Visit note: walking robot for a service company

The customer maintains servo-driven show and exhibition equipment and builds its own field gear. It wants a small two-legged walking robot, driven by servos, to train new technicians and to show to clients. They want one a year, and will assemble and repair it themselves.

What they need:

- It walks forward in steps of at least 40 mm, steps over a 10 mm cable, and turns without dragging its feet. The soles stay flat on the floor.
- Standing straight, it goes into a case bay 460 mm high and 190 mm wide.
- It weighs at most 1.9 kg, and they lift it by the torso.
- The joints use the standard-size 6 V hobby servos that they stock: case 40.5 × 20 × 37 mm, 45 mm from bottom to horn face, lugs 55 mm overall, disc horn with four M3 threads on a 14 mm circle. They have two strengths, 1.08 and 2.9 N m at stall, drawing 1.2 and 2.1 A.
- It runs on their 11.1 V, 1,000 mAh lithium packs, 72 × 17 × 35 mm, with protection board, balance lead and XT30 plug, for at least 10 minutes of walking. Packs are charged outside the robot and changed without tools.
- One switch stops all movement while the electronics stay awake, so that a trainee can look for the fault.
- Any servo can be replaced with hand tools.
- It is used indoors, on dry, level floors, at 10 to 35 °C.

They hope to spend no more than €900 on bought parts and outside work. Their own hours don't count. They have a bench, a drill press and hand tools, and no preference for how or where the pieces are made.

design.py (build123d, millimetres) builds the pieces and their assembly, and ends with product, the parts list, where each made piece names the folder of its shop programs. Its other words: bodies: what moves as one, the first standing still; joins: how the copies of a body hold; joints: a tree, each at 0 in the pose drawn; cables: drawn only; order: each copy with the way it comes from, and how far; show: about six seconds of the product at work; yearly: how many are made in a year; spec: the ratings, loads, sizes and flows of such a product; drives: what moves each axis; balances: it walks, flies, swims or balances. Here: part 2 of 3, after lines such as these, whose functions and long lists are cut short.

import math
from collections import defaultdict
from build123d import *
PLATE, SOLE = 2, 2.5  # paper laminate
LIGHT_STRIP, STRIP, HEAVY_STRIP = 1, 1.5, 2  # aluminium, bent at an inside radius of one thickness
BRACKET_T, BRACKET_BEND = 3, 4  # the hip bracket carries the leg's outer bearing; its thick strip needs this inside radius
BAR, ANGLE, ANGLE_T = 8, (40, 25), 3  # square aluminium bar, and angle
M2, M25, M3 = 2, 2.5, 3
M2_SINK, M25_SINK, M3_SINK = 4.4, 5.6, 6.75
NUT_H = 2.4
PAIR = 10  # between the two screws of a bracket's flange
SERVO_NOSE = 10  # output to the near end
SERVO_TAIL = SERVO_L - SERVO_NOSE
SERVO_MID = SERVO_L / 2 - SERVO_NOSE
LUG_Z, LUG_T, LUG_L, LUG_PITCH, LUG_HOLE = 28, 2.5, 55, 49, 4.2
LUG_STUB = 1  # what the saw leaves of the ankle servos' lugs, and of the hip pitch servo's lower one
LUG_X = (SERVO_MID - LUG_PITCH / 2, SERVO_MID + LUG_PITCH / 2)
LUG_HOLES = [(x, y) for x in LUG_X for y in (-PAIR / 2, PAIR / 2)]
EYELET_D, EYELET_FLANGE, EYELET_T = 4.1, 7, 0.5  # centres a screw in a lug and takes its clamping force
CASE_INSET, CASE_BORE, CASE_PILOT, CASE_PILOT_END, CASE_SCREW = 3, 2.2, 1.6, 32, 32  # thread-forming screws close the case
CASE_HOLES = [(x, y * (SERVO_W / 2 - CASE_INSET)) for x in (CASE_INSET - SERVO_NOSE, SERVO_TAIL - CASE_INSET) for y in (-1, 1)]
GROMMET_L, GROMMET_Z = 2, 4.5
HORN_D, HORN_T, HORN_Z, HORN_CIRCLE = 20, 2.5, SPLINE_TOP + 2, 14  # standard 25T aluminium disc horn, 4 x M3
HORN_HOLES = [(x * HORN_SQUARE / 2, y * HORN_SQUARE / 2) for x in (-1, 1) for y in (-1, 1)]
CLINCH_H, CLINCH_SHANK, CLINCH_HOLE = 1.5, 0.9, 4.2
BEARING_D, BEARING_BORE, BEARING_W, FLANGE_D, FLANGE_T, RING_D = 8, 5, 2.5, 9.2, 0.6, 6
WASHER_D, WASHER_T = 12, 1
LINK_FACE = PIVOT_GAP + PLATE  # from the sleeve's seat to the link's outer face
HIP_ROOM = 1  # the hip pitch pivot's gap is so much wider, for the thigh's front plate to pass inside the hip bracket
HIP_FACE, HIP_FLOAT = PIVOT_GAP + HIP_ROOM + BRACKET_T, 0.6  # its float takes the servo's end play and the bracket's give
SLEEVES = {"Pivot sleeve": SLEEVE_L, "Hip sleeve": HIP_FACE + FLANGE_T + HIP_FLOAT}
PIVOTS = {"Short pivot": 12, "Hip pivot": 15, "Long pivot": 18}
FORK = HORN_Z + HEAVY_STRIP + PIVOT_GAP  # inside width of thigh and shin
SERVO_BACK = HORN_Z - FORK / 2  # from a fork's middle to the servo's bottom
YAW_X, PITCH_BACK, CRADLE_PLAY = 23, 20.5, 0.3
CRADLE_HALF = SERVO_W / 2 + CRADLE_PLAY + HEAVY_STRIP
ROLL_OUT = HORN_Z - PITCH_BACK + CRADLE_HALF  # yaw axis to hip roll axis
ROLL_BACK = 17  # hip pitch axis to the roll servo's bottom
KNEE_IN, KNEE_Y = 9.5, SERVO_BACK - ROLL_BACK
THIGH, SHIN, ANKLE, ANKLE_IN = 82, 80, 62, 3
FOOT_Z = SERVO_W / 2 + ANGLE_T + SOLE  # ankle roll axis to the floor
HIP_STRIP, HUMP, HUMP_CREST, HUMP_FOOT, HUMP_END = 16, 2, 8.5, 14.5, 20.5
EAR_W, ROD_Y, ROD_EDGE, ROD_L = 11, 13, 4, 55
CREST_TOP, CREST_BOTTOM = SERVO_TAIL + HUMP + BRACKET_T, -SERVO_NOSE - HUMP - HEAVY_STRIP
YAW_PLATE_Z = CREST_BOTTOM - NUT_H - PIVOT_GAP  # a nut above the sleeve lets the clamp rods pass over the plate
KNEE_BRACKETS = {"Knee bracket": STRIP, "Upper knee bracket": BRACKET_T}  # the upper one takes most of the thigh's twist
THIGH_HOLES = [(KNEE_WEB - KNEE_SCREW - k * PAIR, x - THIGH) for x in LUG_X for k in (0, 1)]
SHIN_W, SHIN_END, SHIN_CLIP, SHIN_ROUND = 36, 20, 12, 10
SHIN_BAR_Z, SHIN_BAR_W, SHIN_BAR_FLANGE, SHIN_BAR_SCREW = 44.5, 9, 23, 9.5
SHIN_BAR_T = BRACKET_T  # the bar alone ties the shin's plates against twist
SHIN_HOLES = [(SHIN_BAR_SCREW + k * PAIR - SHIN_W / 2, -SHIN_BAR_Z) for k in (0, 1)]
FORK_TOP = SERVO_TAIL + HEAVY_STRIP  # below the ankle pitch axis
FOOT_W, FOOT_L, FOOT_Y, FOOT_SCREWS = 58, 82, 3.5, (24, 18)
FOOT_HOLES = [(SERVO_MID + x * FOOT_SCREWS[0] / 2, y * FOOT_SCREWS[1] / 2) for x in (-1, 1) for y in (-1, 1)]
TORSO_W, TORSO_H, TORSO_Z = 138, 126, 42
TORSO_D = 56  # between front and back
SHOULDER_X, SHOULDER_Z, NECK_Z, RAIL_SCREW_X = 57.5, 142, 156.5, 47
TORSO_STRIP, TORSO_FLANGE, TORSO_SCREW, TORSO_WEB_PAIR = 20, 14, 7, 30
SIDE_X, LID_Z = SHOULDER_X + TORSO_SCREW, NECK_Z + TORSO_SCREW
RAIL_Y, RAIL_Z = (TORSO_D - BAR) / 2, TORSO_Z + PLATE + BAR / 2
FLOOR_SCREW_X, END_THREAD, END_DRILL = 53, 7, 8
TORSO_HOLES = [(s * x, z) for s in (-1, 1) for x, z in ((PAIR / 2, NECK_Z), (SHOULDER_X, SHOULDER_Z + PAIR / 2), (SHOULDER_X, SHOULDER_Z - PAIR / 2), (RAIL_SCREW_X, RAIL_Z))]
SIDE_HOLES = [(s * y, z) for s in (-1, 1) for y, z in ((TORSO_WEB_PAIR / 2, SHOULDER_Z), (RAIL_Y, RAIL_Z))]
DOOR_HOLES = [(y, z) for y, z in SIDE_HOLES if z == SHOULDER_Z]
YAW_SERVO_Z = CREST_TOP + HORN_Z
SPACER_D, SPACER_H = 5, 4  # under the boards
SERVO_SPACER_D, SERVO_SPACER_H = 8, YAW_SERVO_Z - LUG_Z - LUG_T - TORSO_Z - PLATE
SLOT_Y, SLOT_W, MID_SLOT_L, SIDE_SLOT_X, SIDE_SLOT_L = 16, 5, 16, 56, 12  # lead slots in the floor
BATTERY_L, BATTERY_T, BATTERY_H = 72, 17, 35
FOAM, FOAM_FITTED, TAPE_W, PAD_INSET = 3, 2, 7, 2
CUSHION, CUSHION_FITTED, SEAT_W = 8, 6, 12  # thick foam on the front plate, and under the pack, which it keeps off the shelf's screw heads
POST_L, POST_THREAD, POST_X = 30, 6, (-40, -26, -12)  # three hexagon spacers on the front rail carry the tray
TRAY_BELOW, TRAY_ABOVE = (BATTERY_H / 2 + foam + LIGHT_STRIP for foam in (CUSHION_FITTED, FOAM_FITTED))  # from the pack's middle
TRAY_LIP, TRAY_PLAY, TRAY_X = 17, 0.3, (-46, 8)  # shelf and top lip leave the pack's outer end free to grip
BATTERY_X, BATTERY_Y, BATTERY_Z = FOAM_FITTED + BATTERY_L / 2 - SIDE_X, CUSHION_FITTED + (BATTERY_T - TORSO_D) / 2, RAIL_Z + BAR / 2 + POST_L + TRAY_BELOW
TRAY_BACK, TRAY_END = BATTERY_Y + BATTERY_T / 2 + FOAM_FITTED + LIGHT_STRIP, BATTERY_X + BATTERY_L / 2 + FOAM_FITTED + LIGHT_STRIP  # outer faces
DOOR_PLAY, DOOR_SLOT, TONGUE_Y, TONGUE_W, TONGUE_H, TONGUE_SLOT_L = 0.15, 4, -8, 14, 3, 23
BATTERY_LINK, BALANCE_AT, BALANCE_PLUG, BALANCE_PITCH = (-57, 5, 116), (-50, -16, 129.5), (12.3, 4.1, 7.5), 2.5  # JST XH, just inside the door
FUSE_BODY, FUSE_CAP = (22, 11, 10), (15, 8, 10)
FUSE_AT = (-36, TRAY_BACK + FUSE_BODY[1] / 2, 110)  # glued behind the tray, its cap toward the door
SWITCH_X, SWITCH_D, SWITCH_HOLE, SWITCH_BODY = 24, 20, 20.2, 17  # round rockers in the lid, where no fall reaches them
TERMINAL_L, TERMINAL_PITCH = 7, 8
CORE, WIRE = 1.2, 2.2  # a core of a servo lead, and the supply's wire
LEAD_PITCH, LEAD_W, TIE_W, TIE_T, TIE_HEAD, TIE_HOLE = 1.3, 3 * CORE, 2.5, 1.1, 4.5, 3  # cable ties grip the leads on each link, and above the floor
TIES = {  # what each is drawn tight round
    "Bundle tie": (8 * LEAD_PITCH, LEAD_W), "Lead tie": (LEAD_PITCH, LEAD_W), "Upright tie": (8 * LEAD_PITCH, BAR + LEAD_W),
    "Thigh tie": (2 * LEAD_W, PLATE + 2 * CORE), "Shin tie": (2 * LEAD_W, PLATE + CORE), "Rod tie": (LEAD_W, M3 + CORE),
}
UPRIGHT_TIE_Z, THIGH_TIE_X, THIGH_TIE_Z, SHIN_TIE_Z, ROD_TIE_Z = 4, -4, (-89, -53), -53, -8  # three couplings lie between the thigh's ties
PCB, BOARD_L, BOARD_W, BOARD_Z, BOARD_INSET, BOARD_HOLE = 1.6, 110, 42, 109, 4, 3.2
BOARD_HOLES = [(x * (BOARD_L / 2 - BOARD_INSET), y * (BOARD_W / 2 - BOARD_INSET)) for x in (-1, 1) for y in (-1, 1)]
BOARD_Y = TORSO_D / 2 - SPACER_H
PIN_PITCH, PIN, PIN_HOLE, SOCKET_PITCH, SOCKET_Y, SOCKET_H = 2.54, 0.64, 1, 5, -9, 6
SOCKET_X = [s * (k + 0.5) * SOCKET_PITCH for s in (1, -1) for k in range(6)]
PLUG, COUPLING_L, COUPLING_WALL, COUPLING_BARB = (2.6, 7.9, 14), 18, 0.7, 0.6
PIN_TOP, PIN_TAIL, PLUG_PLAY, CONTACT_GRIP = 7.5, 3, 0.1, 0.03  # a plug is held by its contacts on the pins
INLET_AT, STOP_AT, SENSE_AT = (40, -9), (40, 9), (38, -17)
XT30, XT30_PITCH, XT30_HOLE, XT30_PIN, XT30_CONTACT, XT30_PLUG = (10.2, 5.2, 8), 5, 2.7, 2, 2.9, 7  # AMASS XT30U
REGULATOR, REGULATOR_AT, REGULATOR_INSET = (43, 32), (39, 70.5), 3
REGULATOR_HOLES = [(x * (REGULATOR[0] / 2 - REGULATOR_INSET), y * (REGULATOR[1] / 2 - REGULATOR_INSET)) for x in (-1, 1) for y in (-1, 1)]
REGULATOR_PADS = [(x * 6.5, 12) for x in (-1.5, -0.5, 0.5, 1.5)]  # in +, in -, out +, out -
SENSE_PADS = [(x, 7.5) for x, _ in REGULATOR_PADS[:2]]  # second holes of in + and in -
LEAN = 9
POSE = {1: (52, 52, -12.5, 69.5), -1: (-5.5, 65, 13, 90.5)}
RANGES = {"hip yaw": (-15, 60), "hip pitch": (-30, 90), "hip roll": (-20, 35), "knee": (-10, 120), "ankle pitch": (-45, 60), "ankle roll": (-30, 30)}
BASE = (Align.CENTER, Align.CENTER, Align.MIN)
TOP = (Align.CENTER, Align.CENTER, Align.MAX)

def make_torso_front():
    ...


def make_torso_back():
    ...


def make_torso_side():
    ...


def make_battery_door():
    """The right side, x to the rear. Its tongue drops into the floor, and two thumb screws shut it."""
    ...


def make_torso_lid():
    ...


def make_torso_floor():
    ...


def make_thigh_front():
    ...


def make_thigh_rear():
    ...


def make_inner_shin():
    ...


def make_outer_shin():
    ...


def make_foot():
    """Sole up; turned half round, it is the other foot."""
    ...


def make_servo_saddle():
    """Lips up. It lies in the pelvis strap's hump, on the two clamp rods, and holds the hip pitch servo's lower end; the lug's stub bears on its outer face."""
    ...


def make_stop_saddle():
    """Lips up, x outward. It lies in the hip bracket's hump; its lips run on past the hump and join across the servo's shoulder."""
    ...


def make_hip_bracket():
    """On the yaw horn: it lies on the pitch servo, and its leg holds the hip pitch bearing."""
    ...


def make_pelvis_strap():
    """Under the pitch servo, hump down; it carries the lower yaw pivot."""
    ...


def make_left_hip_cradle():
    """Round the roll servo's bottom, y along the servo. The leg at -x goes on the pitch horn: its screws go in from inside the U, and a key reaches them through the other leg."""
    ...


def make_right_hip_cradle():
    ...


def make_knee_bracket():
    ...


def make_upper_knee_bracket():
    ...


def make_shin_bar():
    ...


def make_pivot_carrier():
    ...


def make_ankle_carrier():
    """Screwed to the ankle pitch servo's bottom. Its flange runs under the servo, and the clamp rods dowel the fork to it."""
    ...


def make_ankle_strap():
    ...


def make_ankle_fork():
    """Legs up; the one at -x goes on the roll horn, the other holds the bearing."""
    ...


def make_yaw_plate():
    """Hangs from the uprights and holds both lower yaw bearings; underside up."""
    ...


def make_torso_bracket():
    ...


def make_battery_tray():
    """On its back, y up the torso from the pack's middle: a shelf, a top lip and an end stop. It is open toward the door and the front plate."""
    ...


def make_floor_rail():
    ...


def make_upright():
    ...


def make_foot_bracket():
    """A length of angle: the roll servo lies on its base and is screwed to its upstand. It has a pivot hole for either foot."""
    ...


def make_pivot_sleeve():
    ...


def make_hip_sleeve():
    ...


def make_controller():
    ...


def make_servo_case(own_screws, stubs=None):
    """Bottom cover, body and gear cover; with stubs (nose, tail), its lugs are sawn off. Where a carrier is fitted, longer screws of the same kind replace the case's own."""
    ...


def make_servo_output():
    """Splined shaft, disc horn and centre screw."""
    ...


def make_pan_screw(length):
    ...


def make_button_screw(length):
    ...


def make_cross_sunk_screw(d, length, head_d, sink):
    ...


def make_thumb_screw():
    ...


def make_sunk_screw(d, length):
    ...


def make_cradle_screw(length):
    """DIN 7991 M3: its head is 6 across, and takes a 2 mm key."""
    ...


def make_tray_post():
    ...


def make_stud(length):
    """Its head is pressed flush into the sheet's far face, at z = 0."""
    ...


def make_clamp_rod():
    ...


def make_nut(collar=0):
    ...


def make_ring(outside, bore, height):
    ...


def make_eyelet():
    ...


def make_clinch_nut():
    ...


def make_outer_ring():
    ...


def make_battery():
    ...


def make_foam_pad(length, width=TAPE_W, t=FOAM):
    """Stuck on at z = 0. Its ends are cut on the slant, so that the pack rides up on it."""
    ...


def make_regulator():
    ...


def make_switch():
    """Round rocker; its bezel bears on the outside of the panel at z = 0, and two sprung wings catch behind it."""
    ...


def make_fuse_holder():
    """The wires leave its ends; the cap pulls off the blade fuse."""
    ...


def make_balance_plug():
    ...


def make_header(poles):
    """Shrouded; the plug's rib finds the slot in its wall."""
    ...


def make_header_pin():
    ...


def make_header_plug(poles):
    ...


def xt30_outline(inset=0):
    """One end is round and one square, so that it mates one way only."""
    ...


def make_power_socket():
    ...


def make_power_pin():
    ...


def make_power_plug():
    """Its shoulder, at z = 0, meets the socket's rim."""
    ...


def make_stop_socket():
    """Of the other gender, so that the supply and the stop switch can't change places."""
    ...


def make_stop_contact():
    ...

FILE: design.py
def make_stop_plug():
    with BuildPart() as plug:
        extrude(Pos(0, 0, XT30_PLUG) * xt30_outline(), 2 - XT30[2] - XT30_PLUG)
        extrude(xt30_outline(0.6), -XT30[2], mode=Mode.SUBTRACT)
        with GridLocations(XT30_PITCH, 0, 2, 1):
            Cylinder(XT30_PIN / 2, 5, align=TOP)
    return plug.part


def make_tie(name):
    """A cable tie, drawn tight and cut short; its head lies toward -y."""
    across, high = TIES[name]
    with BuildPart() as tie:
        with BuildSketch():
            RectangleRounded(across + 2 * TIE_T, high + 2 * TIE_T, TIE_T)
            with Locations((0, -(high + TIE_HEAD) / 2)):
                Rectangle(TIE_HEAD, TIE_HEAD)
            Rectangle(across, high, mode=Mode.SUBTRACT)
        extrude(amount=TIE_W / 2, both=True)
    return tie.part


def make_power_coupling():
    with BuildPart() as coupling:
        extrude(xt30_outline(), -XT30[2] - XT30_PLUG)
    return coupling.part


def make_lead_coupling():
    """A servo's plug in the socket of its extension lead, whose two hooks catch behind the plug."""
    side, wall = PLUG[1] / 2, COUPLING_WALL
    with BuildPart() as coupling:
        Box(PLUG[1], PLUG[0], PLUG[2], align=TOP)
        with Locations((0, 0, -COUPLING_L)):
            Box(PLUG[1] + 2 * wall, PLUG[0] + 2 * wall, COUPLING_L - SOCKET_H, align=BASE)
        with BuildSketch(Plane.XZ):
            Polygon((side, -SOCKET_H), (side + wall, -SOCKET_H), (side + wall, 2 * wall), (side, 2 * wall), (side - COUPLING_BARB, 0), (side, 0), align=None)
            mirror(about=Plane.YZ)
        extrude(amount=PLUG[0] / 2, both=True)
    return coupling.part


X, Y, Z = Vector(1, 0, 0), Vector(0, 1, 0), Vector(0, 0, 1)
SIDES = {1: "left", -1: "right"}
LINKS = ("pelvis", "hip", "thigh", "shin", "ankle", "foot")


def point(frame, *xyz):
    return (frame * Pos(*xyz)).position


def way(frame, v):
    return point(frame, *v) - frame.position


def facing(origin, z, x=None):
    return Plane(origin=origin, x_dir=x, z_dir=z).location


def leg(torso, s, pose):
    """For each axis of one leg: its frame before and after it turns, its direction and its angle. The ankle keeps the sole level."""
    offsets = [(s * YAW_X, 0, 0), (s * ROLL_OUT, 0, 0), (0, 0, 0), (-s * KNEE_IN, KNEE_Y, -THIGH), (0, 0, -SHIN), (-s * ANKLE_IN, 0, -ANKLE)]
    angles, frame, axes = list(pose), torso, []
    for k, (offset, axis) in enumerate(zip(offsets, (s * Z, -X, -s * Y, X, -X, s * Y))):
        if k == len(angles):
            up = way(frame.inverse(), Z)
            angles += [math.degrees(math.atan2(up.Y, up.Z)), s * math.degrees(math.asin(up.X))]
        before = frame * Pos(*offset)
        frame = before * Rot(*(axis * angles[k]))
        axes.append((before, frame, axis, angles[k]))
    return axes


def ankle_height(torso, s, pose):
    return leg(torso, s, pose)[-1][1].position.Z


def halve(too_low, low, high):
    for _ in range(32):
        middle = (low + high) / 2
        low, high = (middle, high) if too_low(middle) else (low, middle)
    return middle


def stance():
    """The torso tilts sideways until both soles are on the floor."""
    tilt = halve(lambda a: ankle_height(Rot(LEAN, a, 0), 1, POSE[1]) > ankle_height(Rot(LEAN, a, 0), -1, POSE[-1]), -20, 20)
    return Pos(0, 0, FOOT_Z - ankle_height(Rot(LEAN, tilt, 0), 1, POSE[1])) * Rot(LEAN, tilt, 0)


TORSO = stance()
AXES = {s: leg(TORSO, s, POSE[s]) for s in SIDES}
FRAMES = {"torso": TORSO} | {f"{SIDES[s]} {link}": axis[1] for s in SIDES for link, axis in zip(LINKS, AXES[s])}

# ================================================================ Putting it together
# Machine screws in metal and all plain nuts go in with medium threadlocker; the door's thumb screws and the servos' case screws go in dry
places, bodies, joins, drives, servos, pins = defaultdict(list), {body: [] for body in FRAMES}, [], [], {}, {}
FLIP, CLEAR = Rot(180, 0, 0), 60

# Two servos of one size, in N m and degrees a second at 6 V. They are sold by their stall torque, and hold a third of it for good.
STANDARD, STRONG = {"rated": 0.36, "peak": 1.08, "speed": 375}, {"rated": 0.97, "peak": 2.9, "speed": 240}
STRONG_JOINTS = ("hip pitch", "hip roll", "knee")


def copy(piece, body, place):
    places[piece].append(place)
    bodies[body].append(f"{piece}-{len(places[piece])}")
    return bodies[body][-1]


def put(names, frame=None, *moves):
    """A step of the order. The moves, in that frame, lead from the place outward."""
    return {"put": names} | ({"path": [list(way(frame, move)) for move in moves]} if moves else {})


def fit(piece, body, spots, *moves):
    """Copies that go in side by side; without moves, each along its own axis."""
    return put([copy(piece, body, spot) for spot in spots], spots[0], *(moves or [CLEAR * Z]))


def group(name, steps, frame, *moves):
    return [{"group": name, "steps": steps}, put(["@" + name], frame, *moves)]


def spread(frame, holes, z=0):
    return [frame * Pos(x, y, z) for x, y in holes]


def servo(s, joint, case_piece, mount, case_turns=False):
    """Gives the two copies, and the frames of the case and of the horn."""
    k = list(RANGES).index(joint)
    ends = [(f"{SIDES[s]} {LINKS[k - 1]}" if k else "torso", AXES[s][k][0] * mount), (f"{SIDES[s]} {LINKS[k]}", AXES[s][k][1] * mount)]
    case, horn = ends[::-1] if case_turns else ends
    output, rating = ("Strong servo output", STRONG) if joint in STRONG_JOINTS else ("Servo output", STANDARD)
    names = [copy(case_piece, *case), copy(output, *horn)]
    drives.append({"joint": f"{SIDES[s]} {joint}", "by": names} | rating)
    servos[s, joint] = case
    return names, case[1], horn[1]


def horn_screws(body, horn, t, piece="Horn screw"):
    return fit(piece, body, spread(horn, HORN_HOLES, HORN_Z + t))


def case_screws(body, case, t):
    return fit("Case screw", body, spread(case * FLIP, CASE_HOLES, t))


def clinch(body, spot, sheet, *moves):
    step = fit("Clinch nut", body, [spot], *moves)
    joins.append([*step["put"], sheet, "press"])
    return step


def stud(body, pivot, sheet, piece):
    """A pivot's frame lies on the face that its sleeve seats on, with z toward the bearing. The stud is pressed in from behind."""
    step = fit(piece, body, [pivot * Pos(0, 0, -HEAVY_STRIP)], -CLEAR * Z)
    joins.append([*step["put"], sheet, "press"])
    return step


def bearing(body, pivot, link, plate):
    spot = pivot * Pos(0, 0, LINK_FACE + FLANGE_T - BEARING_W)
    rings = [copy("Outer ring", link, spot), copy("Inner ring", body, spot)]
    joins.append([rings[0], plate, "press"])
    return put(rings, pivot, CLEAR * Z)


def close_pivot(body, pivot, fastener="Locknut", sleeve="Pivot sleeve", moves=(CLEAR * Z,)):
    """Once the link is on: the sleeve goes through the bearing, then the washer and what clamps it."""
    stack = ((sleeve, 0), ("Pivot washer", SLEEVES[sleeve]), (fastener, SLEEVES[sleeve] + WASHER_T))
    return [fit(piece, body, [pivot * Pos(0, 0, z)], *moves) for piece, z in stack]


def lug_screws(body, lug, holes, piece, grip, *nut_moves):
    """Eyelets and screws from the frame's +z, and their nuts behind the grip."""
    nuts = [spot * FLIP for spot in spread(lug, holes, -grip)]
    return [fit("Eyelet", body, spread(lug, holes), 2 * LUG_T * Z, CLEAR * Y), fit(piece, body, spread(lug, holes, EYELET_T)), fit("Nut", body, nuts, *nut_moves)]


def carrier(name, piece, body, case):
    plate = copy(piece, body, case * Pos(0, 0, -HEAVY_STRIP))
    return [*group(name, [put([plate]), stud(body, case * FLIP * Pos(0, 0, HEAVY_STRIP), plate, "Long pivot")], case, -CLEAR * Z), case_screws(body, case, HEAVY_STRIP)]


def rods(name, body, frame, stack):
    """Two clamp rods down either side of the frame's origin, each with its upper nut run on."""
    steps = []
    for k, spot in enumerate(spread(frame, [(0, -ROD_Y), (0, ROD_Y)])):
        rod = copy("Clamp rod", body, spot * Pos(0, 0, ROD_L - stack - NUT_H - 0.2))
        steps += group(f"{name} {k + 1}", [put([rod]), fit("Nut", body, [spot])], frame, (ROD_L + 10) * Z)
    return steps


def rod_nuts(body, frame, stack):
    """Run up the rods from below, and drawn to 0.15 N m: 250 N a rod, 3 MPa on the servo's case."""
    return fit("Nut", body, spread(frame * FLIP, [(0, -ROD_Y), (0, ROD_Y)], stack), 12 * Z)


def build_ankle(s):
    """Ankle and foot. Gives the steps, and the pitch servo's frames."""
    side = SIDES[s]
    shin, ankle, foot = (f"{side} {link}" for link in LINKS[3:])
    at_ankle, at_foot = FRAMES[ankle], FRAMES[foot]
    roll, case, horn = servo(s, "ankle roll", "Ankle servo case", facing(SERVO_BACK * Y, -Y, s * X), case_turns=True)
    upstand = case * FLIP * Pos(0, 0, ANGLE_T)
    rear = upstand * Pos(0, 0, CLINCH_H)  # no stud would enter the fork, so a screw in a clinch nut carries this sleeve
    bracket = copy("Foot bracket", foot, at_foot * facing((s * SERVO_MID, SERVO_BACK + ANGLE_T, SOLE - FOOT_Z), Z, -Y))
    sole = at_foot * facing((0, FOOT_Y, SOLE - FOOT_Z), -Z, s * X)
    foot_steps = [put([bracket]), clinch(foot, upstand, bracket), fit("Foot", foot, [sole]), fit("Foot screw", foot, spread(sole, FOOT_HOLES, SOLE)), put(roll, case, CLEAR * Z), case_screws(foot, case, ANGLE_T)]

    pitch, pitch_case, pitch_horn = servo(s, "ankle pitch", "Ankle servo case", facing(-s * SERVO_BACK * X, s * X, -Z), case_turns=True)
    fork = copy("Ankle fork", ankle, at_ankle * facing((-s * ANKLE_IN, 0, -FORK_TOP), -Z, Y))
    strap, stack = at_ankle * Pos(-s * ANKLE_IN, 0, SERVO_NOSE), SERVO_NOSE + FORK_TOP + 2 * STRIP
    steps = [
        put(pitch), *carrier(f"{side} ankle carrier", "Ankle carrier", ankle, pitch_case),
        *group(f"{side} fork", [put([fork]), bearing(foot, rear, ankle, fork)], at_ankle, -CLEAR * Z),
        fit("Ankle strap", ankle, [strap]),
        *rods(f"{side} ankle rod", ankle, strap * Pos(0, 0, STRIP), stack), rod_nuts(ankle, strap * Pos(0, 0, STRIP), stack),
        *group(f"{side} foot", foot_steps, at_ankle, -CLEAR * Z),
        horn_screws(ankle, horn, STRIP), *close_pivot(foot, rear, "Pivot screw"),
    ]
    return steps, pitch_case, pitch_horn


def build_leg(s):
    """All from the hip pitch servo down. Gives the steps, and the frame of the hip pitch pivot."""
    side = SIDES[s]
    pelvis, hip, thigh, shin, ankle, foot = (f"{side} {link}" for link in LINKS)
    at_hip, at_thigh, at_shin = FRAMES[hip], FRAMES[thigh], FRAMES[shin]

    # Hip
    pitch, _, pitch_horn = servo(s, "hip pitch", "Hip servo case", facing(-s * (ROLL_OUT + PITCH_BACK) * X, s * X, Z))
    roll, roll_case, roll_horn = servo(s, "hip roll", "Lugged servo case", facing(-ROLL_BACK * Y, Y, -Z))
    front, outer = roll_case * FLIP * Pos(0, 0, HEAVY_STRIP), at_hip * facing(s * CRADLE_HALF * X, s * X)
    cradle = copy(f"{side.title()} hip cradle", hip, roll_case * Pos(0, 0, -HEAVY_STRIP) * Rot(0, 0, -90))
    steps = [
        put(pitch),
        *group(f"{side} cradle", [put([cradle]), stud(hip, front, cradle, "Short pivot"), stud(hip, outer, cradle, "Hip pivot")], pitch_horn, CLEAR * Z),
        fit("Cradle screw", hip, spread(pitch_horn, HORN_HOLES, HORN_Z + HEAVY_STRIP), 2 * BAR * Z, -CLEAR * X),
        put(roll, roll_case, CLEAR * Z), case_screws(hip, roll_case, HEAVY_STRIP),
    ]

    # Thigh
    knee, knee_case, knee_horn = servo(s, "knee", "Lugged servo case", facing(-s * SERVO_BACK * X, s * X, Z))
    knee_steps = [put(knee), *carrier(f"{side} knee carrier", "Pivot carrier", thigh, knee_case)]
    for x, end, (bracket, t) in zip(LUG_X, (-1, 1), KNEE_BRACKETS.items()):
        knee_steps.append(fit(bracket, thigh, [knee_case * facing((x, 0, LUG_Z), -Z, end * Y)], CLEAR * Y))
        knee_steps += lug_screws(thigh, knee_case * Pos(x, 0, LUG_Z + LUG_T), [(0, -PAIR / 2), (0, PAIR / 2)], "Long screw", LUG_T + t, 8 * Z, end * CLEAR * X)
    plate = lambda y: at_thigh * facing((0, KNEE_Y + y, 0), -s * Y, s * X) * Pos(0, 0, -PLATE / 2)
    heads = lambda end: [at_thigh * facing((s * x, KNEE_Y + end * (FORK / 2 + PLATE), z), end * Y, X) for x, z in THIGH_HOLES]
    grips = [PLATE + t for t in KNEE_BRACKETS.values() for _ in range(2)]  # each nut lies with a flat toward the bend
    fasten = lambda end: [fit("Long screw", thigh, heads(end)), put([copy("Nut", thigh, spot * FLIP * Pos(0, 0, grip) * Rot(0, 0, 30)) for spot, grip in zip(heads(end), grips)], at_thigh, -end * 7 * Y, -s * CLEAR * X)]
    rear_plate = copy("Thigh rear", thigh, plate((FORK + PLATE) / 2))
    front_plate = copy("Thigh front", thigh, plate(-(FORK + PLATE) / 2))
    steps += [
        put([rear_plate], at_thigh, CLEAR * Y), horn_screws(thigh, roll_horn, PLATE),
        *group(f"{side} knee", knee_steps, at_thigh, -CLEAR * Z), *fasten(1),
        *group(f"{side} thigh front", [put([front_plate]), bearing(hip, front, thigh, front_plate)], front, CLEAR * Z), *fasten(-1),
        *close_pivot(hip, front),
    ]

    # Shin
    ankle_steps, ankle_case, ankle_horn = build_ankle(s)
    plate = lambda end: at_shin * facing(end * s * (FORK + PLATE) / 2 * X, X, Y) * Pos(0, 0, -PLATE / 2)
    heads = lambda end: [at_shin * facing((end * s * (FORK / 2 + PLATE), y, z), end * s * X, Y) for y, z in SHIN_HOLES]
    fasten = lambda end: [fit("Long screw", shin, heads(end)), put([copy("Nut", shin, spot * FLIP * Pos(0, 0, PLATE + SHIN_BAR_T) * Rot(0, 0, 30)) for spot in heads(end)], at_shin, -end * s * 7 * X, CLEAR * Y)]
    pivots = [(body, case * FLIP * Pos(0, 0, HEAVY_STRIP)) for body, case in ((thigh, knee_case), (ankle, ankle_case))]
    inner = copy("Inner shin", shin, plate(-1))
    steps += [
        put([copy("Outer shin", shin, plate(1))], knee_horn, CLEAR * Z), horn_screws(shin, knee_horn, PLATE),
        fit("Shin bar", shin, [at_shin * facing((0, -SHIN_W / 2, -SHIN_BAR_Z), Y, X)], -CLEAR * Z), *fasten(1),
        *group(f"{side} ankle", ankle_steps, ankle_horn, -2 * CLEAR * Z), horn_screws(shin, ankle_horn, PLATE),
        *group(f"{side} inner shin", [put([inner]), *[bearing(body, pivot, shin, inner) for body, pivot in pivots]], knee_case, -CLEAR * Z), *fasten(-1),
        *[step for body, pivot in pivots for step in close_pivot(body, pivot)],
    ]
    return steps, outer


def build_pelvis(s, horn):
    """Hangs one leg on its yaw horn. Gives the steps, and the frame of the lower yaw pivot."""
    side = SIDES[s]
    pelvis, hip, at_pelvis = f"{side} pelvis", f"{side} hip", FRAMES[f"{side} pelvis"]
    leg_steps, outer = build_leg(s)
    crest, stack, lower = at_pelvis * Pos(0, 0, CREST_TOP), CREST_TOP - CREST_BOTTOM, at_pelvis * Pos(0, 0, CREST_BOTTOM) * FLIP
    bracket = copy("Hip bracket", pelvis, at_pelvis * facing(SERVO_TAIL * Z, Z, s * X))
    strap = copy("Pelvis strap", pelvis, at_pelvis * facing(-SERVO_NOSE * Z, -Z, s * X))
    saddle = lambda z, up: [at_pelvis * facing(z * Z, up * Z, s * X)]
    steps = [
        *group(f"{side} hip bracket", [put([bracket]), bearing(hip, outer * Pos(0, 0, HIP_FACE - LINK_FACE), pelvis, bracket), *rods(f"{side} hip rod", pelvis, crest, stack)], at_pelvis, -CLEAR * Z),
        horn_screws(pelvis, horn, BRACKET_T, "Button screw"), fit("Stop saddle", pelvis, saddle(SERVO_TAIL + HUMP, -1)),
        *group(f"{side} leg", leg_steps, at_pelvis, -s * (PIVOTS["Hip pivot"] - HEAVY_STRIP - HIP_ROOM) * X, -2 * CLEAR * Z), *close_pivot(hip, outer, sleeve="Hip sleeve"),
        fit("Servo saddle", pelvis, saddle(-SERVO_NOSE - HUMP, 1), -10 * Z, CLEAR * Y),
        *group(f"{side} pelvis strap", [put([strap]), stud(pelvis, lower, strap, "Long pivot"), fit("Nut", pelvis, [lower])], at_pelvis, -7 * Z, CLEAR * Y), rod_nuts(pelvis, crest, stack),
    ]
    return steps, (pelvis, lower * Pos(0, 0, NUT_H))


def socket(housing, pin, spot, holes):
    """Its pins are soldered into the controller."""
    name = copy(housing, "torso", spot)
    pins[name] = [copy(pin, "torso", place) for place in spread(spot, holes)]
    joins.extend([each, "Controller-1", "solder"] for each in pins[name])
    return put([name, *pins[name]], spot, PAIR * Z)


def build_back():
    """The back plate with its two boards; z of its frame points into the torso."""
    inside, outside = TORSO * facing(TORSO_D / 2 * Y, -Y, X), TORSO * facing((TORSO_D / 2 + PLATE) * Y, Y, X)
    steps = [put([copy("Torso back", "torso", inside * Pos(0, 0, -PLATE))])]
    for piece, middle, holes in (("Controller", (0, BOARD_Z), BOARD_HOLES), ("Regulator", REGULATOR_AT, REGULATOR_HOLES)):
        at = inside * Pos(*middle)
        steps += [fit("Mounting screw", "torso", spread(at * FLIP, holes, PLATE)), fit("Spacer", "torso", spread(at, holes))]
        board = [put([copy(piece, "torso", at * Pos(0, 0, SPACER_H))])]
        if piece == "Controller":
            board += [socket("Servo socket", "Header pin", spot, [(0, k * PIN_PITCH) for k in (-1, 0, 1)]) for spot in spread(at, [(x, SOCKET_Y) for x in SOCKET_X], SPACER_H + PCB)]
            for housing, pin, spot in (("Power socket", "Power pin", INLET_AT), ("Stop socket", "Stop contact", STOP_AT)):
                board.append(socket(housing, pin, at * Pos(*spot, SPACER_H + PCB), [(k * XT30_PITCH / 2, 0) for k in (-1, 1)]))
            board.append(socket("Sense socket", "Sense pin", at * Pos(*SENSE_AT, SPACER_H + PCB) * Rot(0, 0, 90), [(0, k * PIN_PITCH / 2) for k in (-1, 1)]))
        steps += [*group(piece.lower(), board, inside, CLEAR * Z), fit("Nut", "torso", spread(at, holes, SPACER_H + PCB))]
    return steps, inside, outside


def torso_bracket(k, web):
    """Six clinch nuts on its inside take the screws of three panels."""
    bracket = copy("Torso bracket", "torso", web)
    nuts = spread(web, [(s * TORSO_WEB_PAIR / 2, 0) for s in SIDES], STRIP)
    nuts += [web * facing((s * (TORSO_D / 2 - STRIP), y * PAIR / 2, TORSO_SCREW), -s * X, Z) for s in SIDES for y in (-1, 1)]
    return group(f"torso bracket {k}", [put([bracket]), *[clinch("torso", nut, bracket, 3 * Z, TORSO_STRIP * X if n > 1 else TORSO_STRIP * Z) for n, nut in enumerate(nuts)]], web, -2 * CLEAR * X)


def build_robot():
    under = TORSO * Pos(0, 0, TORSO_Z)
    rails = [(0, -RAIL_Y), (0, RAIL_Y)]
    steps = [
        put([copy("Torso floor", "torso", under)]),
        fit("Floor rail", "torso", spread(TORSO, rails, RAIL_Z)),
        fit("Screw", "torso", spread(under * FLIP, [(s * FLOOR_SCREW_X, y) for s in SIDES for _, y in rails])),
    ]
    horns = {}
    for s in SIDES:
        yaw, case, horns[s] = servo(s, "hip yaw", "Yaw servo case", facing(YAW_SERVO_Z * Z, -Z, s * X))
        steps += [
            fit("Servo spacer", "torso", spread(case, LUG_HOLES, LUG_Z + LUG_T), -CLEAR * Z), put(yaw, case, -CLEAR * Z),
            *lug_screws("torso", case * Pos(0, 0, LUG_Z) * FLIP, LUG_HOLES, "Lug screw", LUG_T + SERVO_SPACER_H + PLATE),
        ]
    legs, pivots = zip(*[build_pelvis(s, horns[s]) for s in SIDES])
    steps += [*legs[1], *legs[0]]
    below = TORSO * Pos(0, 0, YAW_PLATE_Z) * FLIP
    yaw_plate = copy("Yaw plate", "torso", below)
    steps += [
        fit("Upright", "torso", spread(TORSO, rails, YAW_PLATE_Z), -CLEAR * Z),
        fit("Upright screw", "torso", spread(TORSO, rails, RAIL_Z + BAR / 2)),
        *group("yaw plate", [put([yaw_plate]), *[bearing(body, pivot, "torso", yaw_plate) for body, pivot in pivots]], TORSO, -14 * Z, -2 * CLEAR * Y),
        fit("Yaw plate screw", "torso", spread(below, rails, HEAVY_STRIP), 20 * Z),
        *[step for body, pivot in pivots for step in close_pivot(body, pivot, moves=(14 * Z, way(pivot.inverse() * TORSO, -CLEAR * Y)))],
    ]

    # The box: back and plugs first, then side, lid and front
    back_steps, inside, outside = build_back()
    webs = [TORSO * facing((s * SIDE_X, 0, SHOULDER_Z), -s * X, Y) for s in SIDES] + [TORSO * facing(LID_Z * Z, -Z, Y)]
    board = inside * Pos(0, BOARD_Z, SPACER_H + PCB)
    plugs = [
        fit("Servo plug", "torso", spread(board, [(x, SOCKET_Y) for x in SOCKET_X], 2)), fit("Sense plug", "torso", [board * Pos(*SENSE_AT, 2) * Rot(0, 0, 90)]),
        fit("Power plug", "torso", spread(board, [INLET_AT], XT30[2])), fit("Stop plug", "torso", spread(board, [STOP_AT], XT30[2])),
    ]
    joins.extend([name, pin, "press"] for step in plugs for name in step["put"] for pin in pins[name.replace("plug", "socket")])  # spring contacts
    middle = TORSO * Pos(BATTERY_X, BATTERY_Y, BATTERY_Z)
    pad = lambda piece, at, out, along: fit(piece, "torso", [middle * facing(at, out, along)], -PAIR * Z, way(facing(at, out, along).inverse(), -CLEAR * Y))
    end_at = lambda s: s * (BATTERY_L / 2 + FOAM_FITTED) * X
    posts, at_tray = spread(TORSO, [(x, -RAIL_Y) for x in POST_X], RAIL_Z + BAR / 2), TORSO * facing((0, TRAY_BACK, BATTERY_Z), -Y, X)
    tray = copy("Battery tray", "torso", at_tray)
    pads = [pad("Battery back pad", (BATTERY_T / 2 + FOAM_FITTED) * Y, Y, X), pad("Battery end pad", end_at(1), X, Z)]
    pads += [pad(piece, (sum(TRAY_X) / 2 - BATTERY_X, 0, s * (face - LIGHT_STRIP)), s * Z, X) for piece, s, face in (("Battery pad", 1, TRAY_ABOVE), ("Battery seat", -1, TRAY_BELOW))]
    cushion = fit("Battery cushion", "torso", [middle * facing(-(BATTERY_T / 2 + CUSHION_FITTED) * Y, -Y, X)], -CLEAR * Z)
    fuse = fit("Fuse holder", "torso", [TORSO * facing(FUSE_AT, -X, Z)], way(facing(FUSE_AT, -X, Z).inverse(), CLEAR * Y))
    joins.append([*fuse["put"], tray, "glue"])
    wall, lid, front = TORSO * facing(SIDE_X * X, X, Y), TORSO * Pos(0, 0, LID_Z), TORSO * facing(-TORSO_D / 2 * Y, -Y, X)
    switches = fit("Switch", "torso", spread(lid, [(-SWITCH_X, 0), (SWITCH_X, 0)], PLATE))
    joins.extend([name, "Torso lid-1", "snap"] for name in switches["put"])
    steps += [
        *group("back", back_steps, outside, CLEAR * Z),
        *[step for k, web in enumerate(webs, 1) for step in torso_bracket(k, web)],
        fit("Screw", "torso", spread(outside, [(x, -z) for x, z in TORSO_HOLES])),
        *plugs,
        fit("Tray post", "torso", posts), *group("battery tray", [put([tray]), *pads, fuse], TORSO, -CLEAR * Y),
        fit("Button screw", "torso", [post * Pos(0, 0, POST_L + LIGHT_STRIP) for post in posts], PAIR * Z, -CLEAR * Y),
        fit("Torso side", "torso", [wall]), fit("Screw", "torso", spread(wall, SIDE_HOLES, PLATE)),
        *group("lid", [fit("Torso lid", "torso", [lid]), switches], lid, CLEAR * Z), fit("Screw", "torso", spread(lid, [(0, s * TORSO_WEB_PAIR / 2) for s in SIDES], PLATE)),
        *group("front", [fit("Torso front", "torso", [front]), cushion], front, CLEAR * Z), fit("Screw", "torso", spread(front, TORSO_HOLES, PLATE)),
    ]

    # The battery goes in last, by hand, as it does after each charge
    opening = TORSO * facing((-SIDE_X - PLATE, 0, 0), X, Y)
    door, door_pad = copy("Battery door", "torso", opening), pad("Battery end pad", end_at(-1), -X, Z)
    joins.extend([*step["put"], under, "glue"] for step, under in (*[(step, tray) for step in pads], (cushion, "Torso front-1"), (door_pad, door)))  # self-adhesive
    door_steps = group("door", [put([door]), door_pad], TORSO, 2 * TONGUE_H * Z, -CLEAR * X)
    door_steps[-1]["turn"] = {"at": list(point(opening, 0, TORSO_Z + PLATE, 0)), "axis": list(way(TORSO, -Y)), "angle": 10}
    return steps + [
        *[put([copy(piece, "torso", at)], TORSO, -2 * CLEAR * X) for piece, at in (("Battery", middle), ("Balance plug", TORSO * facing(BALANCE_AT, X, Y)), ("Battery coupling", TORSO * Pos(*BATTERY_LINK)))],
        *door_steps, fit("Thumb screw", "torso", [spot * FLIP for spot in spread(opening, DOOR_HOLES)]),
    ]


order = build_robot()

# ================================================================ Wiring
# Rails
#   Battery, 11.1 V (12.6 to 9.9), 14 A at most: pack - XT30 coupling - 15 A fuse - main switch (Switch-1) - regulator, and back; 1.5 mm2 wire.
#     Empty and at 14 A it still gives the regulator 8.8 V. It is charged outside the robot, through its XT30 and its balance plug.
#   Battery sense: the regulator's input - J17 (Sense plug-1). At 10.5 V the red lamp lights, and the robot squats and stops.
#   6 V, 20 A: regulator - the controller's inlet J1 (Power plug-1).
#   Servo rail, 6 V, 5 A walking and 19.8 A with all twelve stalled: J1 - J2 (Stop plug-1) - stop switch (Switch-2) - J2 - a resettable
#     2.5 A fuse for each of the sockets J3 to J14.
#   Logic, 3.3 V, 30 mA: from J1 ahead of the stop switch, through a diode and a regulator of its own; it feeds processor and tilt sensor.
#     The serial socket J16 (gaits, trims and firmware), the start button SW1 and both lamps face out through the back plate.
# Each servo holds its own driver and potentiometer, and has no brake. Its three-core lead (brown ground, red 6 V, orange pulses; 0.3 mm2;
# 1.2 A at stall, the strong ones 2.1 A) goes to one socket: J3 to J8 for the left leg and J9 to J14 for the right, in the order of SOCKET_ORDER.
# The servos' own leads, 300 mm as sold, are cut to length and their plugs crimped on again. Those of hip yaw and hip roll reach the
# controller; the other eight plug into latching extension leads, so that these servos come off with the torso shut
# Each lead is tied on the links that it passes: to the ankle's rear rod, the inner shin, the thigh's rear plate and the rear upright. Between two
# ties it has the slack that the joints' whole range takes. The loops under the pelvis and at the feet are cut short, so that the walking legs pass them at 10 or more
CORE_FINISH = ("#4a2410 plastic", "#c8281a plastic", "#f59a1c plastic")
SOCKET_ORDER = ("hip yaw", "hip pitch", "knee", "ankle pitch", "ankle roll", "hip roll")
LANES = {"knee": 1, "ankle roll": 0, "ankle pitch": -1}  # on the thigh; the middle lead lies on top of the other two
THIGH_FACE = KNEE_Y + FORK / 2 + PLATE
PLUG_TOP_Y, PLUG_Z = BOARD_Y - PCB - 2 - PLUG[2], BOARD_Z + SOCKET_Y

# The loops, on the way up, for both legs or for one side: each point lies in the frame of the link named before it, x outward. None stands for a coupling
FOOT_LOOPS = {"ankle roll": {"foot": [(-20, 18, 0), (-28, 22, 8)], "ankle": [(-27, 23, -37), (-12, 20, -23)]}}
ANKLE_LOOPS = {
    (1, "ankle pitch"): {"shin": [(-15, 6, -60), (-10, 11, -56), (-9, 16, -61), (-15, 15, -66), (-21, 13, -62)]},
    (-1, "ankle pitch"): {"shin": [(-12, 8, -58), (3, 1, -55), (16, -8, -60), (19, -20, -76), (23, -24, -93), (30, -17, -93), (31, 2, -78), (29, 20, -66), (14, 27, -66), (-8, 22, -65), (-19, 13, -63)]},
    "ankle roll": {"ankle": [(-4, 19, 1), (-10, 28, 3)], "shin": [(-20, 25, -71), (-22, 18, -63)]},
}
KNEE_LOOPS = {
    "knee": {"thigh": [(-24, 6, -102), (-20, 14, -108), (-8, 21, -110), (-1, 28, -108), (-2, 31.5, -99)]},
    (1, "ankle pitch"): {"shin": [(-20, 10, -42), (-13, -4, -38), (-9, -20, -36), (3, -25, -35), (10, -18, -34)], "thigh": [(-6, 32, -98)]},
    (-1, "ankle pitch"): {"shin": [(-20, 10, -42)], "thigh": [(-21, 37, -93), (-15, 35, -105), (-7, 32, -100)]},
    "ankle roll": {"shin": [(-19, 17, -43)], "thigh": [(-14, 42, -85), (2, 43, -87), (6, 40, -96), (1, 37, -102), (-3, 35, -98)]},
}
HIP_LOOPS = {
    (1, "hip pitch"): {"pelvis": [(-13, -14, -21)], "torso": [(12, -13, -35), (5, -6, -50), None, (4, -3, -68), (4, 4, -76), (5, 11, -68), (5, 15, -40)]},
    (-1, "hip pitch"): {"pelvis": [(-13, -14, -21)], "torso": [(5, -11, -33), (6, -5, -47), None, (7, -1, -65), (7, 6, -73), (6, 13, -65), (5, 15, -40)]},
    (1, "hip roll"): {"hip": [(0, -9, 18)], "pelvis": [(35, 18, 21)], "torso": [(28, 41, 24), (27, 49, 32), (36, 43, 38), (48, 25, 37), (55, 17, 37)]},
    (-1, "hip roll"): {"hip": [(0, -9, 18)], "pelvis": [(35, 18, 21), (38, 35, 22), (37, 42, 31), (35, 34, 38)], "torso": [(56, 20, 37)]},
    (1, "knee"): {"thigh": [(-3, 34, -42), (-14, 44, -32), (-16, 53, -38)], "torso": [(17, 15, -70), (9, 17, -58), (8, 18, -36)]},
    (-1, "knee"): {"thigh": [(-3, 34, -42), (-10, 46, -36), (-22, 52, -28), (-34, 40, -6)], "torso": [(20, 7, -39), (13, 12, -42), (9, 17, -32)]},
    (1, "ankle pitch"): {"thigh": [(-9, 34, -43), (-22, 46, -44), (-20, 64, -43)], "torso": [(18, 22, -77), (12, 22, -72), (11, 21, -56), (11, 21, -36)]},
    (-1, "ankle pitch"): {"thigh": [(-8, 34, -43), (-16, 46, -42), (-27, 74, -30), (-41, 86, -20)], "torso": [(15, 16, -64), (11, 20, -36)]},
    (1, "ankle roll"): {"thigh": [(-5, 38, -43), (-12, 53, -39), (0, 65, -44)], "torso": [(22, 26, -80), (16, 25, -60), (13, 23, -36)]},
    (-1, "ankle roll"): {"thigh": [(-4, 38, -43), (-8, 52, -38), (-23, 69, -17), (-37, 74, -7)], "torso": [(18, 21, -56), (13, 22, -36)]},
}
cables = []


def run(d, finish, route, lies=None, shifts=(0,)):
    """Cores side by side along a route of (body, point). lies: the way across them at some points; between these they twist evenly."""
    spots = [spot for _, spot in route]
    chords = [(b - a).normalized() for a, b in zip(spots, spots[1:])]
    reach = [(b - a).length for a, b in zip(spots, spots[1:])]
    heads = [chords[0], *[(a * q + b * p).normalized() for a, b, p, q in zip(chords, chords[1:], reach, reach[1:])], chords[-1]]
    square = lambda across, head: (across - head * across.dot(head)).normalized()
    sideways, start = [lies[0] if lies else Vector()] * len(spots), 0
    for end, across in list((lies or {}).items())[1:]:
        for k in range(start + 1, end + 1):
            sideways[k] = square(sideways[k - 1], heads[k])
        twist = math.degrees(math.atan2(sideways[end].cross(across).dot(heads[end]), sideways[end].dot(across)))
        if end < len(spots) - 1:
            twist = (twist + 90) % 180 - 90
        for k in range(start + 1, end + 1):
            sideways[k] = sideways[k].rotate(Axis((0, 0, 0), heads[k]), twist * sum(reach[start:k]) / sum(reach[start:end]))
        start = end
    sideways[-2:] = [side * (PIN_PITCH / CORE) for side in sideways[-2:]]  # each core goes to its own pin
    for colour, shift in zip(finish, shifts):
        through = [[body, list(spot + side * shift), list(head)] for (body, spot), side, head in zip(route, sideways, heads)]
        cables.append({"d": d, "finish": colour, "through": through})


def body_of(s, link):
    return link if link == "torso" else f"{SIDES[s]} {link}"


def on(s, link, points):
    """Points in the frame of one link, which carries them. None stands for a coupling, which lies between its neighbours."""
    body, route = body_of(s, link), []
    frame = FRAMES[body]
    for k, spot in enumerate(points):
        if spot:
            route.append((body, point(frame, s * spot[0], *spot[1:])))
        else:
            start, (x, y, z) = route[-1][1], points[k + 1]
            head = (point(frame, s * x, y, z) - start).normalized()
            route.append((body, start + head * COUPLING_L))
            coupling = copy("Lead coupling", body, facing(start, -head, way(frame, X).cross(head).cross(head)))
            moves = [way(frame, PAIR * Y), way(FRAMES[body_of(s, "pelvis")], 2 * CLEAR * Y)] if link == "thigh" else [way(TORSO, -2 * CLEAR * Z)]
            order.append(put([coupling], Location(), *moves))
    return [each for k, each in enumerate(route) if not k or points[k - 1]]


def lead(s, joint):
    """From the servo's grommet to its plug on the controller."""
    k = SOCKET_ORDER.index(joint)
    x, (body, case) = SOCKET_X[k], servos[s, joint]
    route = [(body, point(case, -SERVO_NOSE - GROMMET_L - out, 0, GROMMET_Z)) for out in (0, 0.2)]
    lies = {0: way(case, Z if joint == "hip pitch" else Y)}
    slot_x = SIDE_SLOT_X if joint == "hip roll" else (k - 0.5) * LEAD_PITCH

    def loop(table):
        for link, points in (table.get(joint) or table[s, joint]).items():
            if None in points:  # the cores lie flat in a coupling
                lies.update({len(route) + points.index(None) + end: way(TORSO, X) for end in (-1, 0)})
            route.extend(on(s, link, points))

    def held(link, points, across):
        for spot in on(s, link, points):
            lies[len(route)] = way(FRAMES[body_of(s, link)], across)
            route.append(spot)

    def tied(link, x, y, z, across):
        held(link, [(x, y, z + end * TIE_W / 2) for end in (-1, 1)], across)

    if joint == "hip pitch":
        held("pelvis", [(GROMMET_Z - PITCH_BACK, -3.5, -15), (GROMMET_Z - PITCH_BACK + 1, -9, -15.3)], X)
    if joint == "ankle roll":
        loop(FOOT_LOOPS)
        tied("ankle", -ANKLE_IN, ROD_Y + (M3 + CORE) / 2, ROD_TIE_Z, X)
    if joint in ("ankle roll", "ankle pitch"):
        loop(ANKLE_LOOPS)
        tied("shin", (CORE - FORK) / 2, SHIN_W / 2 + (LANES[joint] - 0.5) * LEAD_W, SHIN_TIE_Z, Y)
    if joint in LANES:
        lane, wide, high = LANES[joint], PLUG[1] + 2 * COUPLING_WALL + PLUG_PLAY, PLUG[0] + 2 * COUPLING_WALL + PLUG_PLAY
        at_tie = (THIGH_TIE_X + lane * LEAD_W / 2, THIGH_FACE + (0.5 if lane else 1.5) * CORE)
        low, top = [(THIGH_TIE_X + lane * wide / 2, THIGH_FACE + (0.5 if lane else 1.5) * high, (sum(THIGH_TIE_Z) + end * COUPLING_L) / 2) for end in (-1, 1)]
        loop(KNEE_LOOPS)
        tied("thigh", *at_tie, THIGH_TIE_Z[0], X)
        held("thigh", [low, None, top], X)
        tied("thigh", *at_tie, THIGH_TIE_Z[1], X)
    if joint != "hip yaw":
        loop(HIP_LOOPS)
        if joint != "hip roll":  # past the yaw plate's arm, and up the face of the upright
            face = RAIL_Y - (BAR + LEAD_W) / 2
            held("torso", [(slot_x + BAR / 2 + LEAD_PITCH, face - 0.2, YAW_PLATE_Z - PLATE / 2)], Y)
            tied("torso", slot_x, face, UPRIGHT_TIE_Z, Y)
        held("torso", [(slot_x, SLOT_Y, z) for z in (TORSO_Z, TORSO_Z + PLATE + TIE_W)], Y)
    inside = {"hip yaw": [(5, 0, 78)], "hip roll": [(slot_x, 15, 56), (48, 12.5, 68), (32, 12.5, 75), (26, 11.5, 83)]}
    route += on(s, "torso", inside.get(joint, [(2 * slot_x + 1, SLOT_Y, 66), (x - 2, 12.5, 80)]))
    route += on(s, "torso", [(x, 1.5, 91), (x, 1.8, 97), (x, PLUG_TOP_Y - 1, PLUG_Z)])
    held("torso", [(x, PLUG_TOP_Y, PLUG_Z)], Z)
    run(CORE, CORE_FINISH, route, lies, (-CORE, 0, CORE))


def power_wires():
    def wire(colour, *points, d=WIRE):
        run(d, [colour + " rubber"], on(1, "torso", points))

    def end(x, y, z, out=(0, -1, 0)):
        """A terminal, and the way out of it."""
        return [(x, y, z), (x + out[0], y + out[1], z + out[2])]

    pads, sense_pads = ([end(REGULATOR_AT[0] + x, BOARD_Y, REGULATOR_AT[1] + z) for x, z in row] for row in (REGULATOR_PADS, SENSE_PADS))
    switch = lambda s, side: end(s * SWITCH_X + side * TERMINAL_PITCH / 2, 0, LID_Z + PLATE - SWITCH_BODY - TERMINAL_L, (0, 0, -1))
    fuse = lambda side: end(*FUSE_AT[:2], FUSE_AT[2] + side * FUSE_BODY[0] / 2, (0, 0, side))
    plug = lambda at, side: end(at[0] + side * XT30_PITCH / 2, BOARD_Y - PCB - XT30[2] - XT30_PLUG, BOARD_Z + at[1])
    link = lambda side, up: end(BATTERY_LINK[0] + side * XT30_PITCH / 2, BATTERY_LINK[1], BATTERY_LINK[2] - (up < 0) * (XT30[2] + XT30_PLUG), (0, 0, up))
    top = BATTERY_Z + BATTERY_H / 2
    for colour, side in (("red", 1), ("black", -1)):
        x = link(side, 1)[0][0]
        wire(colour, *end(x, -9, top, (0, 0, 1)), (x, -2.5, top + 6), (x, BATTERY_LINK[1] - 0.5, top - 1), *link(side, 1)[::-1])
    for k, colour in enumerate(("red", "blue", "white", "black")):
        x, y, z = BALANCE_AT[0], BALANCE_AT[1] + (k - 1.5) * BALANCE_PITCH, BALANCE_AT[2]
        wire(colour, *end(x - 6, y, top, (0, 0, 1)), *end(x, y, z, (-1, 0, 0))[::-1], d=CORE)
    wire("red", *link(1, -1), (-45, 4, 90), *fuse(-1)[::-1])
    wire("red", *fuse(1), (-32, 2, 131), *switch(-1, -1)[::-1])
    wire("red", *switch(-1, 1), (-12, 0, 132), (12, -1, 130), (25, -10, 116), (30, -10, 94), (30, 4, 84), *pads[0][::-1])
    wire("black", *link(-1, -1), (-59, 1, 80), (-58, -10, 69), (-48, -15, 67), (0, -15, 67), (24, -17, 72), (33, -15, 86), (35, -5, 88), (36, 6, 84), *pads[1][::-1])
    for pad, sense_pad, colour, side in zip(pads[2:], sense_pads, ("red", "black"), (-1, 1)):
        x = INLET_AT[0] + side * XT30_PITCH / 2
        wire(colour, *pad, (pad[0][0], 6, pad[0][2]), ((pad[0][0] + x) / 2 + 2, -5, 91), *plug(INLET_AT, side)[::-1])
        sense_plug = end(SENSE_AT[0] + side * PIN_PITCH / 2, PLUG_TOP_Y, BOARD_Z + SENSE_AT[1])
        wire(colour, *sense_pad, (sense_pad[0][0] + 3, 15, 78), (sense_pad[0][0] + 3, 8, 85), (sense_plug[0][0], 2, 89), *sense_plug[::-1], d=CORE)
    for side in (-1, 1):
        wire("red", *plug(STOP_AT, side), (STOP_AT[0] - 4 + side * 3.5, -2, 123), (SWITCH_X + 2 + side * 4, -2, 132), *switch(1, side)[::-1])


power_wires()
plugged_in = next(k for k, step in enumerate(order) if "Stop plug-1" in step.get("put", ())) + 1
for s in SIDES:
    for joint in SOCKET_ORDER:
        lead(s, joint)


def tie(piece, body, place):
    return put([copy(piece, body, FRAMES[body] * place)]) | {"in_place": "tied"}


order[plugged_in:plugged_in] = [tie(piece, "torso", Pos(x, SLOT_Y, TORSO_Z + PLATE + TIE_W / 2)) for piece, x in (("Bundle tie", 0), ("Lead tie", SIDE_SLOT_X), ("Lead tie", -SIDE_SLOT_X))]
order.append(tie("Upright tie", "torso", facing((0, RAIL_Y - LEAD_W / 2, UPRIGHT_TIE_Z), Z, -X)))
for s, side in SIDES.items():
    order += [
        *[tie("Thigh tie", f"{side} thigh", Pos(s * THIGH_TIE_X, THIGH_FACE + CORE - PLATE / 2, z)) for z in THIGH_TIE_Z],
        tie("Shin tie", f"{side} shin", facing((s * (CORE - PLATE - FORK) / 2, SHIN_W / 2 - LEAD_W, SHIN_TIE_Z), Z, s * Y)),
        tie("Rod tie", f"{side} ankle", facing((-s * ANKLE_IN, ROD_Y + CORE / 2, ROD_TIE_Z), Z, -X)),
    ]

if __name__ == "__main__":
    def copies(piece, shape):
        return [place * shape for place in places[piece]]

    assembly = Compound(children=[
        *copies("Torso front", make_torso_front()),  # Torso front
        *copies("Torso back", make_torso_back()),  # Torso back
        *copies("Torso side", make_torso_side()),  # Torso side
        *copies("Battery door", make_battery_door()),  # Battery door
        *copies("Torso lid", make_torso_lid()),  # Torso lid
        *copies("Torso floor", make_torso_floor()),  # Torso floor
        *copies("Torso bracket", make_torso_bracket()),  # Torso bracket
        *copies("Floor rail", make_floor_rail()),  # Floor rail
        *copies("Upright", make_upright()),  # Upright
        *copies("Yaw plate", make_yaw_plate()),  # Yaw plate
        *copies("Hip bracket", make_hip_bracket()),  # Hip bracket
        *copies("Pelvis strap", make_pelvis_strap()),  # Pelvis strap
        *copies("Servo saddle", make_servo_saddle()),  # Servo saddle
        *copies("Stop saddle", make_stop_saddle()),  # Stop saddle
        *copies("Left hip cradle", make_left_hip_cradle()),  # Left hip cradle
        *copies("Right hip cradle", make_right_hip_cradle()),  # Right hip cradle
        *copies("Thigh front", make_thigh_front()),  # Thigh front
        *copies("Thigh rear", make_thigh_rear()),  # Thigh rear
        *copies("Knee bracket", make_knee_bracket()),  # Knee bracket
        *copies("Upper knee bracket", make_upper_knee_bracket()),  # Upper knee bracket
        *copies("Pivot carrier", make_pivot_carrier()),  # Pivot carrier
        *copies("Inner shin", make_inner_shin()),  # Inner shin
        *copies("Outer shin", make_outer_shin()),  # Outer shin
        *copies("Shin bar", make_shin_bar()),  # Shin bar
        *copies("Ankle carrier", make_ankle_carrier()),  # Ankle carrier
        *copies("Ankle strap", make_ankle_strap()),  # Ankle strap
        *copies("Ankle fork", make_ankle_fork()),  # Ankle fork
        *copies("Foot bracket", make_foot_bracket()),  # Foot bracket
        *copies("Foot", make_foot()),  # Foot
        *copies("Pivot sleeve", make_pivot_sleeve()),  # Pivot sleeve
        *copies("Hip sleeve", make_hip_sleeve()),  # Hip sleeve
        *copies("Battery tray", make_battery_tray()),  # Battery tray
        *copies("Controller", make_controller()),  # Controller
        *copies("Yaw servo case", make_servo_case(own_screws=True)),  # Yaw servo case
        *copies("Hip servo case", make_servo_case(own_screws=True, stubs=(LUG_STUB, 0))),  # Hip servo case
        *copies("Lugged servo case", make_servo_case(own_screws=False)),  # Lugged servo case
        *copies("Ankle servo case", make_servo_case(own_screws=False, stubs=(LUG_STUB, LUG_STUB))),  # Ankle servo case
        *copies("Servo output", make_servo_output()),  # Servo output
        *copies("Strong servo output", make_servo_output()),  # Strong servo output
        *copies("Eyelet", make_eyelet()),  # Eyelet
        *copies("Outer ring", make_outer_ring()),  # Outer ring
        *copies("Inner ring", make_ring(RING_D, BEARING_BORE, BEARING_W)),  # Inner ring
        *copies("Clinch nut", make_clinch_nut()),  # Clinch nut
        *copies("Long pivot", make_stud(PIVOTS["Long pivot"])),  # Long pivot
        *copies("Hip pivot", make_stud(PIVOTS["Hip pivot"])),  # Hip pivot
        *copies("Short pivot", make_stud(PIVOTS["Short pivot"])),  # Short pivot
        *copies("Pivot screw", make_pan_screw(8)),  # Pivot screw
        *copies("Pivot washer", make_ring(WASHER_D, 3.2, WASHER_T)),  # Pivot washer
        *copies("Locknut", make_nut(collar=1.6)),  # Locknut
        *copies("Clamp rod", make_clamp_rod()),  # Clamp rod
        *copies("Nut", make_nut()),  # Nut
        *copies("Horn screw", make_button_screw(5)),  # Horn screw
        *copies("Button screw", make_button_screw(6)),  # Button screw
        *copies("Case screw", make_cross_sunk_screw(M2, CASE_SCREW, 3.8, M2_SINK)),  # Case screw
        *copies("Screw", make_pan_screw(6)),  # Screw
        *copies("Long screw", make_pan_screw(10)),  # Long screw
        *copies("Mounting screw", make_pan_screw(12)),  # Mounting screw
        *copies("Lug screw", make_pan_screw(14)),  # Lug screw
        *copies("Thumb screw", make_thumb_screw()),  # Thumb screw
        *copies("Cradle screw", make_cradle_screw(5)),  # Cradle screw
        *copies("Foot screw", make_sunk_screw(M25, 5)),  # Foot screw
        *copies("Yaw plate screw", make_sunk_screw(M25, 8)),  # Yaw plate screw
        *copies("Upright screw", make_sunk_screw(M3, 20)),  # Upright screw
        *copies("Spacer", make_ring(SPACER_D, 3.2, SPACER_H)),  # Spacer
        *copies("Servo spacer", make_ring(SERVO_SPACER_D, 3.2, SERVO_SPACER_H)),  # Servo spacer
        *copies("Tray post", make_tray_post()),  # Tray post
        *copies("Battery", make_battery()),  # Battery
        *copies("Battery pad", make_foam_pad(TRAY_X[1] - TRAY_X[0])),  # Battery pad
        *copies("Battery seat", make_foam_pad(TRAY_X[1] - TRAY_X[0], SEAT_W, CUSHION)),  # Battery seat
        *copies("Battery end pad", make_foam_pad(BATTERY_H - 2 * PAD_INSET)),  # Battery end pad
        *copies("Battery back pad", make_foam_pad(BATTERY_L, BATTERY_H - 2 * PAD_INSET)),  # Battery back pad
        *copies("Battery cushion", make_foam_pad(BATTERY_L, BATTERY_H - 2 * PAD_INSET, CUSHION)),  # Battery cushion
        *copies("Regulator", make_regulator()),  # Regulator
        *copies("Switch", make_switch()),  # Switch
        *copies("Fuse holder", make_fuse_holder()),  # Fuse holder
        *copies("Balance plug", make_balance_plug()),  # Balance plug
        *copies("Servo socket", make_header(3)),  # Servo socket
        *copies("Header pin", make_header_pin()),  # Header pin
        *copies("Servo plug", make_header_plug(3)),  # Servo plug
        *copies("Sense socket", make_header(2)),  # Sense socket
        *copies("Sense pin", make_header_pin()),  # Sense pin
        *copies("Sense plug", make_header_plug(2)),  # Sense plug
        *copies("Power socket", make_power_socket()),  # Power socket
        *copies("Power pin", make_power_pin()),  # Power pin
        *copies("Power plug", make_power_plug()),  # Power plug
        *copies("Stop socket", make_stop_socket()),  # Stop socket
        *copies("Stop contact", make_stop_contact()),  # Stop contact
        *copies("Stop plug", make_stop_plug()),  # Stop plug
        *copies("Battery coupling", make_power_coupling()),  # Battery coupling
        *copies("Lead coupling", make_lead_coupling()),  # Lead coupling
        *copies("Bundle tie", make_tie("Bundle tie")),  # Bundle tie
        *copies("Lead tie", make_tie("Lead tie")),  # Lead tie
        *copies("Upright tie", make_tie("Upright tie")),  # Upright tie
        *copies("Thigh tie", make_tie("Thigh tie")),  # Thigh tie
        *copies("Shin tie", make_tie("Shin tie")),  # Shin tie
        *copies("Rod tie", make_tie("Rod tie")),  # Rod tie
    ])


def made(names, material, finish):
    return {name: {"folder": name.lower().replace(" ", "_"), "material": material, "finish": finish} for name in names}


def thread(male, d, pitch, x, y, start, end):
    return {"male": male, "d": d, "pitch": pitch, "from": [x, y, start], "to": [x, y, end]}


def stride(seconds, tilt, left, right):
    """A key pose of the gait: the torso's tilt to its left, and each leg's yaw, hip pitch, hip roll and knee. The ankles keep the soles level."""
    move = {}
    for s, pose in zip(SIDES, (left, right)):
        move |= {f"{SIDES[s]} {joint}": round(new[3] - old[3], 1) for joint, new, old in zip(RANGES, leg(Rot(LEAN, tilt, 0), s, pose), AXES[s])}
    return {"move": move, "seconds": seconds}


SERVO = "MG995 standard hobby servo, 43 high over the spline, with 25T disc horn 4 x M3, metal gears, 6 V, 1.08 N m and 1.2 A at stall"
STRONG_SERVO = "30 kg cm standard-size hobby servo, 43 high over the spline, with 25T disc horn 4 x M3, steel gears, 6 V, 2.9 N m and 2.1 A at stall"
BEARING = "flanged ball bearing MF85ZZ 5 x 8 x 2.5"
HEADER, SENSE_HEADER = (f"shrouded pin header 1 x {poles}, 2.54 pitch, keyed, 3 A" for poles in (3, 2))
INLET, STOP = (f"XT30U-{gender} board socket, 2 poles, keyed, 15 A, 30 A peak" for gender in "MF")
CASE = {"bought": SERVO, "material": "PA6-GF30", "finish": "#1b1a20 plastic", "grams": 50}  # with motor, gears, potentiometer and driver inside
STRONG_CASE = CASE | {"bought": STRONG_SERVO, "grams": 55}
OUTPUT = {"bought": SERVO, "material": "aluminium 6061-T6", "finish": "aluminium", "grams": 5, "threads": [thread(False, M3, 0.5, x, y, HORN_Z, HORN_Z - HORN_T) for x, y in HORN_HOLES]}
STEEL_SCREW = {"material": "bolt steel 23MnB4", "finish": "zinc steel"}
FOAM_TAPE = {"bought": "self-adhesive foam tape 7 x 3", "material": "foam", "finish": "black rubber"}
FOAM_SHEET = "self-adhesive soft polyurethane foam sheet, {} thick"
BLACK = {"material": "PA6", "finish": "black plastic"}

product = {
    "name": "SERO One servo biped",
    "yearly": 1,
    "pieces": {
        **made(["Torso front", "Torso back", "Torso side", "Battery door", "Torso lid", "Torso floor", "Thigh front", "Thigh rear", "Inner shin", "Outer shin", "Foot"], "phenolic laminate", "#4a2618 plastic"),
        **made(["Torso bracket", "Yaw plate", "Hip bracket", "Pelvis strap", "Left hip cradle", "Right hip cradle", *KNEE_BRACKETS, "Pivot carrier", "Shin bar", "Ankle carrier", "Ankle strap", "Ankle fork", "Battery tray"], "aluminium 5052-H32", "aluminium"),
        **made(["Floor rail", "Upright"], "aluminium 6061-T6", "aluminium"),
        **made(["Foot bracket"], "aluminium 6063-T6", "aluminium"),
        **made(["Servo saddle", "Stop saddle"], "acetal (POM)", "black plastic"),
